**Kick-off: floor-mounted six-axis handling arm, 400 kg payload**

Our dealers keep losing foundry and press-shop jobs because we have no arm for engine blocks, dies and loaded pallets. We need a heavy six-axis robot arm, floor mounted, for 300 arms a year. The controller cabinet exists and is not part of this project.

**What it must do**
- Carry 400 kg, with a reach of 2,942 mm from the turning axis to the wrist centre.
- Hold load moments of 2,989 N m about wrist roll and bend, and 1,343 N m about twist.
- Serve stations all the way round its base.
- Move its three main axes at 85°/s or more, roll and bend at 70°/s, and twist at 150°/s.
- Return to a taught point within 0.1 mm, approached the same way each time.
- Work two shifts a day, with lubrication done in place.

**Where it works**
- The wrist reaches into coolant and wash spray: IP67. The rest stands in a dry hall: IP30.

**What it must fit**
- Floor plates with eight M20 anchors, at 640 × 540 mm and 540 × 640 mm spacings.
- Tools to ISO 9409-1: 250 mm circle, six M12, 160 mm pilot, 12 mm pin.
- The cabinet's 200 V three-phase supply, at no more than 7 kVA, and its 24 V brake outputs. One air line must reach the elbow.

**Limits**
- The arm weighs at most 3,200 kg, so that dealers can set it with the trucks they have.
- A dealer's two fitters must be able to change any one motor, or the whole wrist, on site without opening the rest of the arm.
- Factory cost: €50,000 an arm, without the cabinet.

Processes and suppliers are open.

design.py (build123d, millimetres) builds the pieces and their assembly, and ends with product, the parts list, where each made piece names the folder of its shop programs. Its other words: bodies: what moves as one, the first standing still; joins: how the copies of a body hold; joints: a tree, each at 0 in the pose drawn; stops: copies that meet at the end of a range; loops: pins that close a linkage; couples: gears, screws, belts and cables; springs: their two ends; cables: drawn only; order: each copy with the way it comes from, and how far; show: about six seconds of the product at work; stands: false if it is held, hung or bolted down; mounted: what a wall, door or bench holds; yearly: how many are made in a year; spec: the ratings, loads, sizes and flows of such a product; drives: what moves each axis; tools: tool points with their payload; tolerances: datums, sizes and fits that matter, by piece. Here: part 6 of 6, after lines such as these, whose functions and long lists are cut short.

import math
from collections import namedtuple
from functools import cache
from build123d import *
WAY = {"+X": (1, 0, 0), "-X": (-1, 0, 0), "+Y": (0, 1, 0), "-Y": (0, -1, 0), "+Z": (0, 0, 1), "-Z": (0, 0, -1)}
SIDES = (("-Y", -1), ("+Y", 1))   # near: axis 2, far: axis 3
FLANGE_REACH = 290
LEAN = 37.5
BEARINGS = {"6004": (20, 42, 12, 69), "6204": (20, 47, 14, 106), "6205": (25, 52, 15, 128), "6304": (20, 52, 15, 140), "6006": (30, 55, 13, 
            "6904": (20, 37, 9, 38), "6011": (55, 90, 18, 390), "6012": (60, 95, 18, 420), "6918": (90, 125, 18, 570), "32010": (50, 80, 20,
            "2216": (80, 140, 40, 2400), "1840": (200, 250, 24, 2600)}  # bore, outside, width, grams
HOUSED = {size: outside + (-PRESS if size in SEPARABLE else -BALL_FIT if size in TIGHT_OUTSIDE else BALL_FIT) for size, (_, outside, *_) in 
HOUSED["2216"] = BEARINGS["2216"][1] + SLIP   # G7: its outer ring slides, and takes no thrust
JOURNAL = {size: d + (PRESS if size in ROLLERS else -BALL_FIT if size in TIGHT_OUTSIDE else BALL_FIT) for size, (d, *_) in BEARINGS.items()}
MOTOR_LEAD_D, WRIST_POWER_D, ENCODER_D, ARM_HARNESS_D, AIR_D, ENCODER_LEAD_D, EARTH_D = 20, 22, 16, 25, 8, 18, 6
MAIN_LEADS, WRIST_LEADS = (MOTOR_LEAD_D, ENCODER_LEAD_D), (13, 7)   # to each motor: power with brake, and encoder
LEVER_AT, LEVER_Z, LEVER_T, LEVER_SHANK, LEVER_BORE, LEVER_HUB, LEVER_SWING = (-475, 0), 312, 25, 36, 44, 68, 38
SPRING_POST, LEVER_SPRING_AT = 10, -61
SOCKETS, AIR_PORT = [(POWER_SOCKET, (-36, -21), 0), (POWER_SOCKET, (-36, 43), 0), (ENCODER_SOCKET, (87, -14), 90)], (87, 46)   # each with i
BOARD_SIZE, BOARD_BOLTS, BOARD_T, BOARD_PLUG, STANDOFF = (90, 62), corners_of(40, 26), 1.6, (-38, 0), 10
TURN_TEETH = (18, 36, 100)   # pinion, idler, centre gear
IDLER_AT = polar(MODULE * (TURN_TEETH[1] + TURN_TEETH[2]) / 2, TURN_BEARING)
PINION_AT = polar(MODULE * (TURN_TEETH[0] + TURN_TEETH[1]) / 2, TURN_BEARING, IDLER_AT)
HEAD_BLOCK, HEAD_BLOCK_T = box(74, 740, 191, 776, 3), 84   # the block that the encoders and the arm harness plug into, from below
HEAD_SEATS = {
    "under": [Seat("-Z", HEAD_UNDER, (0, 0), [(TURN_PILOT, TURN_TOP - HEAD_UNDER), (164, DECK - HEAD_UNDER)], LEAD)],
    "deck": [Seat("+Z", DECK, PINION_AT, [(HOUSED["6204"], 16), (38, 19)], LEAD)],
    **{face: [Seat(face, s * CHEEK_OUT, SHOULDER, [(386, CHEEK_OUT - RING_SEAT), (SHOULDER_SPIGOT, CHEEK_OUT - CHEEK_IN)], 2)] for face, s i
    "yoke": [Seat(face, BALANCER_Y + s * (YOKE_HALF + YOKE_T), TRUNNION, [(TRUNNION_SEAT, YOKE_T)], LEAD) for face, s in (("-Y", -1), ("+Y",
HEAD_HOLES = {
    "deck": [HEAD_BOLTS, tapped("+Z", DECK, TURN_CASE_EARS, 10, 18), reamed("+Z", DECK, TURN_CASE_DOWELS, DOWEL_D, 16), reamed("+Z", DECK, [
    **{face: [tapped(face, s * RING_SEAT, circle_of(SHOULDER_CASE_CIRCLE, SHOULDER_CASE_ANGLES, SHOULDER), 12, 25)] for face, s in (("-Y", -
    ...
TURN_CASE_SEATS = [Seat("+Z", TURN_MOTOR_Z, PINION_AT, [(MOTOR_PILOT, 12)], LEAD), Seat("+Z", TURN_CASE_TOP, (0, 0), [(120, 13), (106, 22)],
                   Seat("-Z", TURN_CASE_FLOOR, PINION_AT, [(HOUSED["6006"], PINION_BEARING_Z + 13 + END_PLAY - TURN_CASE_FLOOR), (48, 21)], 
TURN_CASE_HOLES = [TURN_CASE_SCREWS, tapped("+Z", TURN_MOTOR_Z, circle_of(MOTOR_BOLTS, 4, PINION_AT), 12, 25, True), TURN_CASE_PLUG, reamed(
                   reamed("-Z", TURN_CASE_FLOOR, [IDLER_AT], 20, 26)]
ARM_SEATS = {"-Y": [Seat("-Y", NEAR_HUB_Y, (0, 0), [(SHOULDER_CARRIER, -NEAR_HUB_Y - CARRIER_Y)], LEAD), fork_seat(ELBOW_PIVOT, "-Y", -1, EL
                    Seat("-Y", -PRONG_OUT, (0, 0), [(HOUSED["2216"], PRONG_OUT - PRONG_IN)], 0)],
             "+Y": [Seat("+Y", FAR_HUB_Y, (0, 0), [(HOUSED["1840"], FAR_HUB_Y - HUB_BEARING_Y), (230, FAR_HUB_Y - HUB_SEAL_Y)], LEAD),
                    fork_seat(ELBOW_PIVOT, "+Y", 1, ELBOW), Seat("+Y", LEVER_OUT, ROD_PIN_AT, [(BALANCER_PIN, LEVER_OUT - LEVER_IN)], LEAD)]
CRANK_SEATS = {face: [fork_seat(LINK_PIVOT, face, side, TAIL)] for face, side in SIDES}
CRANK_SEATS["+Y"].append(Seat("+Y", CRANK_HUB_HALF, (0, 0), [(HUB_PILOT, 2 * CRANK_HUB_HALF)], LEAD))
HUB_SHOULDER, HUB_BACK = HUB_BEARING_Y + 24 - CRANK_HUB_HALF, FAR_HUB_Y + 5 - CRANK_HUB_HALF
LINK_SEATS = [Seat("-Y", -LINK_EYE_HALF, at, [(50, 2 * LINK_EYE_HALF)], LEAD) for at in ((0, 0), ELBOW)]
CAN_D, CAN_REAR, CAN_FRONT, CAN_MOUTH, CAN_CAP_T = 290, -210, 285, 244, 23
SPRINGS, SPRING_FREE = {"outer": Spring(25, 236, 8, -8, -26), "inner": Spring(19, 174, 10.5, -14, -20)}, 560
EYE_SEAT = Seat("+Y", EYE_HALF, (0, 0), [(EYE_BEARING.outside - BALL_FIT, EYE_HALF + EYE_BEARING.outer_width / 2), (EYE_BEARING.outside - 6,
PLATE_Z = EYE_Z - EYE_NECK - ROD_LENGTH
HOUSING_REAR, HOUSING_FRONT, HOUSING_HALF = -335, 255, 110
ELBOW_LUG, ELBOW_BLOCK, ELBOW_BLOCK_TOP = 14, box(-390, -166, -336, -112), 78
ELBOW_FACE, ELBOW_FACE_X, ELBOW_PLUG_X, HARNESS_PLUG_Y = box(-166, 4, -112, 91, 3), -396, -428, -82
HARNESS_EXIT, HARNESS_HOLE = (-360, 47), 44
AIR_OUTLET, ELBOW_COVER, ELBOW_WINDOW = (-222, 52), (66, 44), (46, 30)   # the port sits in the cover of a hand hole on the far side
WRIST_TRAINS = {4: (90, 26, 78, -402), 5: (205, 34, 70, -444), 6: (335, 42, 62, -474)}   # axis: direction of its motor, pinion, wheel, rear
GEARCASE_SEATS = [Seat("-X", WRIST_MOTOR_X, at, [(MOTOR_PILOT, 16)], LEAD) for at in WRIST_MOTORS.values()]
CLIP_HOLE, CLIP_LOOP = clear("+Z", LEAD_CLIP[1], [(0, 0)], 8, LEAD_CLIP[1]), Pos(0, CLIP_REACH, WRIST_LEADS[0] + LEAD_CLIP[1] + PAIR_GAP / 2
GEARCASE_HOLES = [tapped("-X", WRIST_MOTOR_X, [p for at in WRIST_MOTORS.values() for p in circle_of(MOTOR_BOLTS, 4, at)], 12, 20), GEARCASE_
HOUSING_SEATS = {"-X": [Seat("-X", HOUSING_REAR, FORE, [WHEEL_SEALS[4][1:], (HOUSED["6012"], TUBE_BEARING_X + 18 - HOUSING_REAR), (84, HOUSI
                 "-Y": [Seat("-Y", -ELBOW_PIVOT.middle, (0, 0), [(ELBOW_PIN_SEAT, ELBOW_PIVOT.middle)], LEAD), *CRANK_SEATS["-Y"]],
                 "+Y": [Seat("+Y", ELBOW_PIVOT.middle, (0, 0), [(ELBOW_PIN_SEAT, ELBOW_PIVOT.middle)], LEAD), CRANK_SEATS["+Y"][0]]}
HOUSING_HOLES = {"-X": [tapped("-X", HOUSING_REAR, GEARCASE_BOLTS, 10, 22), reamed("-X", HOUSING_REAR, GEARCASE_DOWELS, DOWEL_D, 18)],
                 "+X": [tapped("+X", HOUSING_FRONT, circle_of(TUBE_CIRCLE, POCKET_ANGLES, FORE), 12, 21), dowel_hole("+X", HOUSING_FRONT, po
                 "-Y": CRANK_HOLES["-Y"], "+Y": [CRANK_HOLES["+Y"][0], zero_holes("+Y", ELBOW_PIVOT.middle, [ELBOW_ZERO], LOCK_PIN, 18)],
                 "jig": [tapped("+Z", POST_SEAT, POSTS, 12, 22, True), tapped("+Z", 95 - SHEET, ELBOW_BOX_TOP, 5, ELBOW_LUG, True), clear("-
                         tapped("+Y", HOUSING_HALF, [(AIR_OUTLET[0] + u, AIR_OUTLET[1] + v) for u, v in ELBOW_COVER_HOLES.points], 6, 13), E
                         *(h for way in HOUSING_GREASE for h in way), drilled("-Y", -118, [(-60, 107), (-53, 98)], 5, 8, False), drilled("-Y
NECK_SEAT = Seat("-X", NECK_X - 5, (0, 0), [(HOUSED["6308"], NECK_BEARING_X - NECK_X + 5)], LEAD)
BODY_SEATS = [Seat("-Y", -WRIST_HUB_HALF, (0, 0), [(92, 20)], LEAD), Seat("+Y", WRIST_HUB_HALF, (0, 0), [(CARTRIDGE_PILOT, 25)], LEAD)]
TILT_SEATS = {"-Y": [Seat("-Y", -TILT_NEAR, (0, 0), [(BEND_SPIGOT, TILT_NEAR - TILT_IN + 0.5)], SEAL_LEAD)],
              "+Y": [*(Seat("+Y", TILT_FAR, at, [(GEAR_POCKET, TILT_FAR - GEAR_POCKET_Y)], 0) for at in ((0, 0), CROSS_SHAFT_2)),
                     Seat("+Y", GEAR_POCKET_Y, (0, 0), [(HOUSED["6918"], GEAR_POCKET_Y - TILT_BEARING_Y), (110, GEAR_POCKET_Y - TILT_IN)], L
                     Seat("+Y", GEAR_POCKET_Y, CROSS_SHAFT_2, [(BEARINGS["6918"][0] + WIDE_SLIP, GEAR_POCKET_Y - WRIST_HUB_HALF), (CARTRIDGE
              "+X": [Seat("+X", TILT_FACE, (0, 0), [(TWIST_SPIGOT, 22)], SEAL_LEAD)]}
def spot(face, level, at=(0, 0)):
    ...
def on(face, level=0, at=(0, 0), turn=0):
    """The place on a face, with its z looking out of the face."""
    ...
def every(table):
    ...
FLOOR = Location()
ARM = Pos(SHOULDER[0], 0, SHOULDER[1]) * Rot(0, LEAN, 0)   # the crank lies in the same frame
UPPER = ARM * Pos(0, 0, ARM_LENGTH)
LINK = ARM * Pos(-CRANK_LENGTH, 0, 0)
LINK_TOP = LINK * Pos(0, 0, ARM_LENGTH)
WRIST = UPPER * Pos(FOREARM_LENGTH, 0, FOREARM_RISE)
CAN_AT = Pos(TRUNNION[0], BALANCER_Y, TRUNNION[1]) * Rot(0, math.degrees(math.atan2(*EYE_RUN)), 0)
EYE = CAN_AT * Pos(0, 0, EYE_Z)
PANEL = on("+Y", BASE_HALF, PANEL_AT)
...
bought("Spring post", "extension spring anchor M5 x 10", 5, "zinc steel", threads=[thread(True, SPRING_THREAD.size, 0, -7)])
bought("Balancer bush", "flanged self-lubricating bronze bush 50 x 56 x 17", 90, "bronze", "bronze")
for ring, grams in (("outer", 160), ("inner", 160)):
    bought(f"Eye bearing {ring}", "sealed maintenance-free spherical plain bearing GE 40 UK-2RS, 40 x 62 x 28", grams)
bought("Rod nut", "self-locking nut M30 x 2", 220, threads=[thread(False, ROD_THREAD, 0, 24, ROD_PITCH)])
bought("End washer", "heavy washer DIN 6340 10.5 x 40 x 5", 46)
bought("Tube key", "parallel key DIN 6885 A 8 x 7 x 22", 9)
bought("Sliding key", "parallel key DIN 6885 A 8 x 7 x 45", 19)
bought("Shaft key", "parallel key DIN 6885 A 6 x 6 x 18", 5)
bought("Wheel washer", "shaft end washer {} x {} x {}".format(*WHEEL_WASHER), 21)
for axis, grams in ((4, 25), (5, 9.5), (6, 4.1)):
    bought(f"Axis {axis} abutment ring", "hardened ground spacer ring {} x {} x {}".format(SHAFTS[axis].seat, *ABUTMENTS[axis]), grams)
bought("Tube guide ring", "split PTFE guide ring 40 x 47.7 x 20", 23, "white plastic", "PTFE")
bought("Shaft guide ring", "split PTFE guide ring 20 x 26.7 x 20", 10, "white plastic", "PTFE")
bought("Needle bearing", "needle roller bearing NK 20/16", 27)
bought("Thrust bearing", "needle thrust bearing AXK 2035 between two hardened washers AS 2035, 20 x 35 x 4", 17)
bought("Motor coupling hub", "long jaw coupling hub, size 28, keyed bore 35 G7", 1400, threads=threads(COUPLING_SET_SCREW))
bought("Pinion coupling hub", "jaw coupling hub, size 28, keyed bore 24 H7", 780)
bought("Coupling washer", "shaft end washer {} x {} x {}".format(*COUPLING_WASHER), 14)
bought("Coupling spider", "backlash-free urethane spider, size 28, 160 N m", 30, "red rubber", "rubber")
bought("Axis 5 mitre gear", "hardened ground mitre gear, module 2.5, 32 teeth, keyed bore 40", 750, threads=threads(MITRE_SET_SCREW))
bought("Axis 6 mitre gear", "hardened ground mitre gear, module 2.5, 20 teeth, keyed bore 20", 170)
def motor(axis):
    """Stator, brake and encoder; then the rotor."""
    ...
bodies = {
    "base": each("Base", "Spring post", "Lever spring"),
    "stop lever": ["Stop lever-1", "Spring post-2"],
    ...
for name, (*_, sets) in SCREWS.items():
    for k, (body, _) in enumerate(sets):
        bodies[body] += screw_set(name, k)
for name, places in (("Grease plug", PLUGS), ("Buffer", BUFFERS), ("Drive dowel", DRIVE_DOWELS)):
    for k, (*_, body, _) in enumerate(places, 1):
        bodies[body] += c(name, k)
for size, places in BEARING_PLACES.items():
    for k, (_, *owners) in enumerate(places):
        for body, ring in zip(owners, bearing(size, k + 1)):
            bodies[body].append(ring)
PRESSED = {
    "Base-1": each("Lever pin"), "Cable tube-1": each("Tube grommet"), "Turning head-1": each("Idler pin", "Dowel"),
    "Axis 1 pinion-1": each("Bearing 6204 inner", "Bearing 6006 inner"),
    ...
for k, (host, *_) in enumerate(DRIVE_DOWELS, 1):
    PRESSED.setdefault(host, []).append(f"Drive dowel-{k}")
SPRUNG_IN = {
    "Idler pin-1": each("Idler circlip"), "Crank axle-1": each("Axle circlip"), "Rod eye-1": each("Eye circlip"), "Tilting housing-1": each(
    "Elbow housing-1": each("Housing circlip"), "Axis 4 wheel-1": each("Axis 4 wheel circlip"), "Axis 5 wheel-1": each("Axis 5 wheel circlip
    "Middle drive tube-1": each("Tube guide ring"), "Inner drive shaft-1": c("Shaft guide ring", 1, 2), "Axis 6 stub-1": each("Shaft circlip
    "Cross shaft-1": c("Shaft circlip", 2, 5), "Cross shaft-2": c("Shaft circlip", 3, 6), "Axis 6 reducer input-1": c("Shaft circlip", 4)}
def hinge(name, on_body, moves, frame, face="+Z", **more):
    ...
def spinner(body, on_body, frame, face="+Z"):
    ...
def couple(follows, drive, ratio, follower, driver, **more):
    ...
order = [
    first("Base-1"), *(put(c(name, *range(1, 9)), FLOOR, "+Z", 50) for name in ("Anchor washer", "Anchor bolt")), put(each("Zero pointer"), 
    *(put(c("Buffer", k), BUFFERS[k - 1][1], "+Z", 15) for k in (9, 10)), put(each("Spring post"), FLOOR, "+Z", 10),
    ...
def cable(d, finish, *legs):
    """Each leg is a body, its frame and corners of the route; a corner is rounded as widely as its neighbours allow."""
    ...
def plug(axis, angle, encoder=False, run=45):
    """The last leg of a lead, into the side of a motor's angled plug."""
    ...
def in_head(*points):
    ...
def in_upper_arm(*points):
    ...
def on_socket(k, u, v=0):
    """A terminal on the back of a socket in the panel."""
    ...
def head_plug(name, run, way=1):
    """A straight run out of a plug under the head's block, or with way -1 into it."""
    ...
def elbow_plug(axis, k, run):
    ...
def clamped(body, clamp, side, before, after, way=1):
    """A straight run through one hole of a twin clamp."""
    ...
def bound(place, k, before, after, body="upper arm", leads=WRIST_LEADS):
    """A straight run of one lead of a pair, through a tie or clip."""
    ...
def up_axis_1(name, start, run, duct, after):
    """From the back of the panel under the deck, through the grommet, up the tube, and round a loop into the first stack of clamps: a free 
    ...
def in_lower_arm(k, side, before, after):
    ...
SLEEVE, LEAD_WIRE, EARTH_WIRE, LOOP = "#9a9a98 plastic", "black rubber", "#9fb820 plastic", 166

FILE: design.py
# Supply rails, all from the controller's cabinet, which holds the breaker, the six servo amplifiers with their overload trips, the contactors and the stop button that cuts them:
#   200 V three-phase, main motors, 40 A rated and 105 A peak each: power and shoulder sockets, then one unbroken lead of 4 x 10 mm2 and a brake pair of 2 x 1.5 mm2 to each motor's angled plug
#   200 V three-phase, wrist motors, 17 A rated and 35 A peak each: power socket, wrist power harness of 10 x 4 mm2 (20 A with nine loaded) and three brake pairs of 2 x 0.75 mm2, head junction box,
#     arm harness with the same cores, elbow junction box, then one lead of 4 x 2.5 mm2 and a brake pair of 2 x 0.75 mm2 to each motor
#   24 V brakes, 1.2 A each, one fused output an axis: the screened brake pairs of those leads and harnesses, on the sockets' 10 A contacts
#   earth: one core of the same harnesses and leads to each motor's frame, and a 10 mm2 lead to a screw of its own on base, head and elbow housing
#   5 V encoders, 0.2 A each, serial line to its amplifier: encoder socket, encoder harness, head junction box, then one encoder lead to each main motor, and three screened lines in the arm harness for the others
#   3.6 V encoder backup, 0.5 mA: two fused lithium cells on the battery board, battery lead, encoder socket
# The air hose runs from the panel to the port on the elbow housing. It and the arm harness hang in a slack loop between the legs, and pass in front of the crank axle.
# At the elbow both lie on the pivot's boss and arch through the housing, some 55 longer than they need with the arm folded onto its buffers. All lines that move are torsion-rated robot cable. No fans.
cables = [
    cable(MOTOR_LEAD_D, SLEEVE, *up_axis_1("motor 1", on_socket(0, 25), 57, [(-325, 19, 52), (-214, 20, 51)], 64),
          in_head((293, -300, 542), (320, -413, 611), (272, -440, 656), (156, -447, 637)), bound(MAIN_TIE, 0, 33, 30, "head", MAIN_LEADS), plug(1, 25, run=25)),
    cable(MOTOR_LEAD_D, SLEEVE, *up_axis_1("motor 2", on_socket(1, 25), 37, [(-383, 22, 43), (-251, 54, 44)], 79),
          in_head((278, -222, 598), (331, -387, 666), (338, -501, 721)), plug(2, -21, run=47)),
    cable(MOTOR_LEAD_D, SLEEVE, *up_axis_1("motor 3", on_socket(1, -25), 56, [(-360, -56, 55), (-232, -48, 39)], 91),
          clamped("head", STACKS[1][1], -1, 118, 259), in_head((335, 390, 624), (346, 511, 713)), plug(3, 17, run=43)),
    cable(WRIST_POWER_D, SLEEVE, *up_axis_1("wrist power", on_socket(0, -25), 47, [(-365, -31, 59), (-184, -14, 38)], 30),
          in_head((155, -302, 564)), head_plug("wrist power", 55, -1)),
    cable(ENCODER_D, SLEEVE, *up_axis_1("encoders", on_socket(2, 0), 61, [(-324, -1, 59), (-235, -1, 34)], 73),
          head_plug("encoders", 35, -1)),
    cable(AIR_D, "blue plastic", *up_axis_1("air", (*AIR_PORT, -6), 10, [(-313, 20, 88), (-310, -60, 64), (-293, -74, 53), (-229, -70, 39)], 53),
          in_head((248, -172, 585)), clamped("head", STACKS[1][0], 1, 59, 147), in_head((374, 109, 597), (466, -63, 758), (501, -115, 860)),
          in_lower_arm(0, 1, 118, 107), in_lower_arm(1, 1, 126, 133), in_upper_arm((-48, 34, -96), (-83, 27, 96), (AIR_OUTLET[0], -9, AIR_OUTLET[1]), (AIR_OUTLET[0], HOUSING_HALF - 6, AIR_OUTLET[1]))),
    cable(ARM_HARNESS_D, SLEEVE, head_plug("arm harness", 49), clamped("head", STACKS[1][0], -1, 100, 146), in_head((396, 102, 589), (503, -85, 744), (533, -129, 841)),
          in_lower_arm(0, -1, 126, 106), in_lower_arm(1, -1, 125, 110),
          in_upper_arm((-59, -24, -81), (-93, -4, 109), (-185, 54, 96), (HARNESS_EXIT[0], 0, HARNESS_EXIT[1]), (HARNESS_EXIT[0], -60, HARNESS_EXIT[1]), (HARNESS_EXIT[0], HARNESS_PLUG_Y, HARNESS_EXIT[1]))),
    cable(ENCODER_LEAD_D, SLEEVE, head_plug("encoder 1", 150), in_head((199, -242, 470), (297, -243, 512), (330, -410, 657), (291, -442, 684), (141, -468, 644)),
          bound(MAIN_TIE, 1, 28, 26, "head", MAIN_LEADS), in_head((-95, -363, 822), (-85, -280, 833))),
    cable(ENCODER_LEAD_D, SLEEVE, head_plug("encoder 2", 56), in_head((168, -276, 605), (271, -256, 627), (315, -435, 647), (311, -533, 672), (314, -724, 779)), plug(2, -88, True, 35)),
    cable(ENCODER_LEAD_D, SLEEVE, head_plug("encoder 3", 104), clamped("head", STACKS[1][1], 1, 32, 250), in_head((265, 414, 622), (265, 528, 670), (295, 712, 800)), plug(3, 92, True, 34)),
    cable(WRIST_LEADS[0], LEAD_WIRE, elbow_plug(4, 0, 15), in_upper_arm((-507, -195, 81)), bound(WRIST_TIES[0], 0, 54, 27), bound(WRIST_TIES[1], 0, 22, 18), plug(4, -61, run=20)),
    cable(WRIST_LEADS[0], LEAD_WIRE, elbow_plug(5, 0, 19), bound(WRIST_TIES[2], 0, 20, 24), plug(5, -58, run=19)),
    cable(WRIST_LEADS[0], LEAD_WIRE, elbow_plug(6, 0, 16), in_upper_arm((-552, -124, 96)), bound(CLIP * CLIP_LOOP, 0, 57, 42), in_upper_arm((-636, 180, 39)), plug(6, 93, run=112)),
    cable(WRIST_LEADS[1], LEAD_WIRE, elbow_plug(4, 1, 19), in_upper_arm((-525, -184, 99)), bound(WRIST_TIES[0], 1, 28, 29), bound(WRIST_TIES[1], 1, 18, 35), in_upper_arm((-644, -95, 312)), plug(4, -77, True, 11)),
    cable(WRIST_LEADS[1], LEAD_WIRE, elbow_plug(5, 1, 23), bound(WRIST_TIES[2], 1, 18, 18), in_upper_arm((-652, -174, 114)), plug(5, -90, True, 51)),
    cable(WRIST_LEADS[1], LEAD_WIRE, elbow_plug(6, 1, 10), in_upper_arm((-582, -111, 90)), bound(CLIP * CLIP_LOOP, 1, 63, 42), in_upper_arm((-643, 150, 60)), plug(6, 81, True, 111)),
    cable(4, LEAD_WIRE, ("base", BOARD, (*BOARD_PLUG, 8), (*BOARD_PLUG, 18)), ("base", FLOOR, (-437, 10, 81), (-354, 79, 98)), ("base", PANEL, on_socket(2, 0, 18))),
    cable(EARTH_D, EARTH_WIRE, ("base", PANEL, on_socket(0, -48), (*on_socket(0, -48)[:2], -111)), ("base", EARTHS[0], (7, 0, 14), (6, 0, 4))),
    cable(EARTH_D, EARTH_WIRE, in_head((159, -352, HEAD_BLOCK[2][1]), (141, -343, 793)), ("head", EARTHS[1], (6, 0, 4))),
    cable(EARTH_D, EARTH_WIRE, in_upper_arm((ELBOW_BLOCK[1][0], -142, 70), (-325, -119, 60)), ("upper arm", EARTHS[2], (0, 6, 4)))]


def inner_step(seat):
    """The seat, without the step at its mouth."""
    return seat._replace(steps=seat.steps[1:])


def held_close(position, seats, dowels=(), dowel_position=0.07):
    """Bores that carry one shaft in line or set a centre distance, and dowel holes. A bearing's seat is drawn at the middle of its band."""
    bores = [(seat, seat.at, *seat.steps[0]) for seat in seats] + [(holes, at, holes.size, holes.depth / 2) for holes in dowels for at in holes.points]
    return {"general": "ISO 2768-mK", "features": [{"at": [round(v, 2) for v in spot(of.face, of.level, at) - Vector(WAY[of.face]) * (depth - 2)], "d": d, "ra": 1.6,
                                                    "size": "JS7" if d in (*HOUSED.values(), EYE_SEAT.steps[0][0]) else "H7", "position": position if d > 30 else dowel_position} for of, at, d, depth in bores]}


product = {
    "name": "Six-axis parallel-link handling robot arm, 400 kg payload",
    "yearly": 300,

    "pieces": pieces,
    "bodies": bodies,
    "joins": [[copy, host, how] for how, table in (("press", PRESSED), ("snap", SPRUNG_IN)) for host, guests in table.items() for copy in guests]
             + [[f"{upper}-{k}", lower, "rests"] for k in range(1, 9) for upper, lower in (("Anchor bolt", f"Anchor washer-{k}"), ("Anchor washer", "Base-1"))],   # they go on into the floor plate and clamp the base to it
    "joints": [
        hinge("axis 1", "base", "head", FLOOR, range=[-180, 180]),
        # the controller also keeps axes 2 and 3 within 60 degrees of each other; past that, arm and elbow housing fold onto their buffers
        hinge("axis 2", "head", "lower arm", ARM, "+Y", range=[-55 - LEAN, 61 - LEAN], after={"axis 3": -LEAN}),
        hinge("axis 3", "head", "crank", ARM, "+Y", range=[-18 - LEAN, 113 - LEAN], after={"axis 2": 10}),
        # elbow, link, balancer and rod have no range of their own: the two loops set them
        hinge("elbow", "lower arm", "upper arm", UPPER, "+Y"),
        hinge("link", "crank", "link", LINK, "+Y"),
        hinge("axis 4", "upper arm", "wrist", WRIST, "+X", range=[-360, 360]),
        hinge("axis 5", "wrist", "tilt", WRIST, "+Y", range=[-115, 115]),
        hinge("axis 6", "tilt", "flange", FLANGE, range=[-360, 360]),
        hinge("stop lever", "base", "stop lever", LEVER, range=[-LEVER_SWING, LEVER_SWING], holds_by="load"),   # the head's nose pushes it over
        spinner("balancer", "head", CAN_AT, "+Y"),
        {**spinner("balancer rod", "balancer", CAN_AT), "type": "slide"},
        spinner("centre gear", "head", FLOOR), spinner("idler", "head", on("+Z", 0, IDLER_AT)), spinner("rotor 1", "head", on("+Z", 0, PINION_AT)),
        spinner("rotor 2", "head", ARM, "+Y"), spinner("rotor 3", "head", ARM, "+Y"),
        *(spinner(f"rotor {axis}", "upper arm", MOTORS[axis]) for axis in (4, 5, 6)),
        spinner("outer tube", "upper arm", WRIST, "+X"), spinner("middle tube", "upper arm", WRIST, "+X"), spinner("inner shaft", "upper arm", WRIST, "+X"),
        spinner("axis 5 input", "wrist", WRIST, "+Y"), spinner("cross shaft 1", "tilt", CARTRIDGES[0]), spinner("cross shaft 2", "tilt", CARTRIDGES[1]), spinner("axis 6 input", "tilt", TWIST)],
    "loops": [{"between": ["link", "upper arm"], "at": place_of(LINK_TOP), "axis": [0, 1, 0]}, {"between": ["balancer rod", "lower arm"], "type": "ball", "at": place_of(EYE), "axis": [0, 1, 0]}],
    "couples": [
        couple("centre gear", "axis 1", -37, "Axis 1 reducer input-1", "Axis 1 reducer output-1", unit=True),
        couple("idler", "centre gear", -TURN_TEETH[2] / TURN_TEETH[1], "Idler gear-1", "Centre gear-1"),
        couple("rotor 1", "idler", -TURN_TEETH[1] / TURN_TEETH[0], "Axis 1 pinion-1", "Idler gear-1"),
        *(couple(f"rotor {k + 1}", f"axis {k + 1}", 201, f"Shoulder reducer input-{k}", f"Shoulder reducer output-{k}", unit=True) for k in (1, 2)),
        couple("outer tube", "axis 4", 81, "Axis 4 reducer input-1", "Axis 4 reducer output-1", unit=True),
        couple("axis 5 input", "axis 5", -121, "Axis 5 reducer input-1", "Axis 5 reducer case-1", unit=True),
        couple("middle tube", "axis 5 input", -1, "Axis 5 mitre gear-1", "Axis 5 mitre gear-2"),
        couple("axis 6 input", "axis 6", 81, "Axis 6 reducer input-1", "Axis 6 reducer output-1", unit=True),
        couple("cross shaft 2", "axis 6 input", -1, "Axis 6 mitre gear-3", "Axis 6 mitre gear-4"),
        couple("cross shaft 1", "cross shaft 2", -1, "Cross gear-1", "Cross gear-2"),
        couple("inner shaft", "cross shaft 1", 1, "Axis 6 mitre gear-1", "Axis 6 mitre gear-2"),
        *(couple(f"rotor {axis}", shaft, -WRIST_TRAINS[axis][2] / WRIST_TRAINS[axis][1], f"Axis {axis} pinion-1", f"Axis {axis} wheel-1")
          for axis, shaft in ((4, "outer tube"), (5, "middle tube"), (6, "inner shaft")))],
    "stops": [{"joint": "stop lever", "at": end, "between": ["Stop lever-1", f"Buffer-{k}"]} for end, k in ((LEVER_SWING, 9), (-LEVER_SWING, 10))],
    "springs": [{"copy": f"{which.title()} spring-1", "from": ["balancer rod", place_of(CAN_AT, 0, 0, PLATE_Z + spring.on_plate)], "to": ["balancer", place_of(CAN_AT, 0, 0, CAN_FRONT + spring.on_cap)]}
                for which, spring in SPRINGS.items()]
               + [{"copy": "Lever spring-1", **{end: [body, place_of(post, 0, 0, SPRING_POST)] for end, body, post in zip(("from", "to"), ("base", "stop lever"), SPRING_POSTS)}}],
    # With full payload and wrist moment, axis 2 holds 4500 N m at most beside its balancer, and axis 3 its rated 6500 N m beside its counterweight.
    # Motor 6 turns with both axis 4 and axis 5
    "drives": [{"joint": f"axis {axis}", "by": [motor(axis)[0], motor(axis)[3]], "rated": rated, "peak": peak, "speed": speed, "brake": True, **({"with": f"axis {axis - 1}"} if axis > 4 else {})}
               for axis, rated, peak, speed in ((1, 4900, 12000, 102), (2, 6500, 17000, 97), (3, 6500, 17000, 97), (4, 3000, 6000, 80), (5, 3000, 6000, 80), (6, 1400, 3000, 172))],
    "tools": [{"on": "Tool flange-1", "at": place_of(WRIST, FLANGE_REACH, 0, 0), "payload_kg": 400}],
    "cables": cables,
    "order": order,
    "show": [{"move": {"axis 1": 40, "axis 2": 8, "axis 3": -10, "axis 5": 62}, "seconds": 1.2},
             {"move": {"axis 2": -42, "axis 3": -45, "axis 5": 97}, "seconds": 1.2},
             {"move": {"axis 1": -60, "axis 4": 90, "axis 5": 45, "axis 6": 180}, "seconds": 1.6},
             {"move": {"axis 2": 0, "axis 3": -15, "axis 4": 0, "axis 5": 67, "axis 6": 90}, "seconds": 1.3},
             {"move": {"axis 1": 0, "axis 3": 0, "axis 5": 0, "axis 6": 0}, "seconds": 1.2}],
    "tolerances": {
        "Turning head": held_close(0.13, [*(inner_step(seat) for face, _ in SIDES for seat in HEAD_SEATS[face]), *HEAD_SEATS["deck"], *HEAD_SEATS["under"]], HEAD_HOLES["deck"][2:], 0.09),
        "Axis 1 gearcase": held_close(0.07, TURN_CASE_SEATS[::2], TURN_CASE_HOLES[3:]),
        "Lower arm": held_close(0.15, ARM_SEATS["-Y"] + ARM_SEATS["+Y"][:2]),
        "Crank": held_close(0.13, every(CRANK_SEATS)),
        "Drive hub": {"general": "ISO 2768-mK", "features": [{"at": [JOURNAL["1840"] / 2, 0, HUB_SHOULDER - BEARINGS["1840"][2] / 2], "size": "js6", "ra": 1.6}]},   # its fit alone holds the bearing's inner ring
        "Link": held_close(0.15, LINK_SEATS),
        "Elbow housing": held_close(0.11, [inner_step(HOUSING_SEATS["-X"][0]), *HOUSING_SEATS["+X"], *HOUSING_SEATS["-Y"], HOUSING_SEATS["+Y"][1]], HOUSING_HOLES["-X"][1:]),
        "Wrist gearcase": held_close(0.07, GEARCASE_SEATS, GEARCASE_HOLES[2:]),
        "Wrist body": held_close(0.06, [NECK_SEAT, BODY_SEATS[1]]),
        "Tilting housing": held_close(0.07, [*TILT_SEATS["-Y"], TILT_SEATS["+Y"][2], inner_step(TILT_SEATS["+Y"][3]), *TILT_SEATS["+X"]]),
        "Rod eye": held_close(0.2, [EYE_SEAT])},
    "stands": False,
    "mounted": each("Base"),
    "spec": {"grams": 2840000, "volts": 200, "watts": 7000, "ip": 30, "mates": [["Tool flange-1", "PCD 250"]],
             "loads": [{"on": "Tool flange-1", "newtons": 3924, "way": [0, 0, -1]}, *({"joint": f"axis {axis}", "newton_metres": moment} for axis, moment in ((4, 2989), (5, 2989), (6, 1343)))]}}
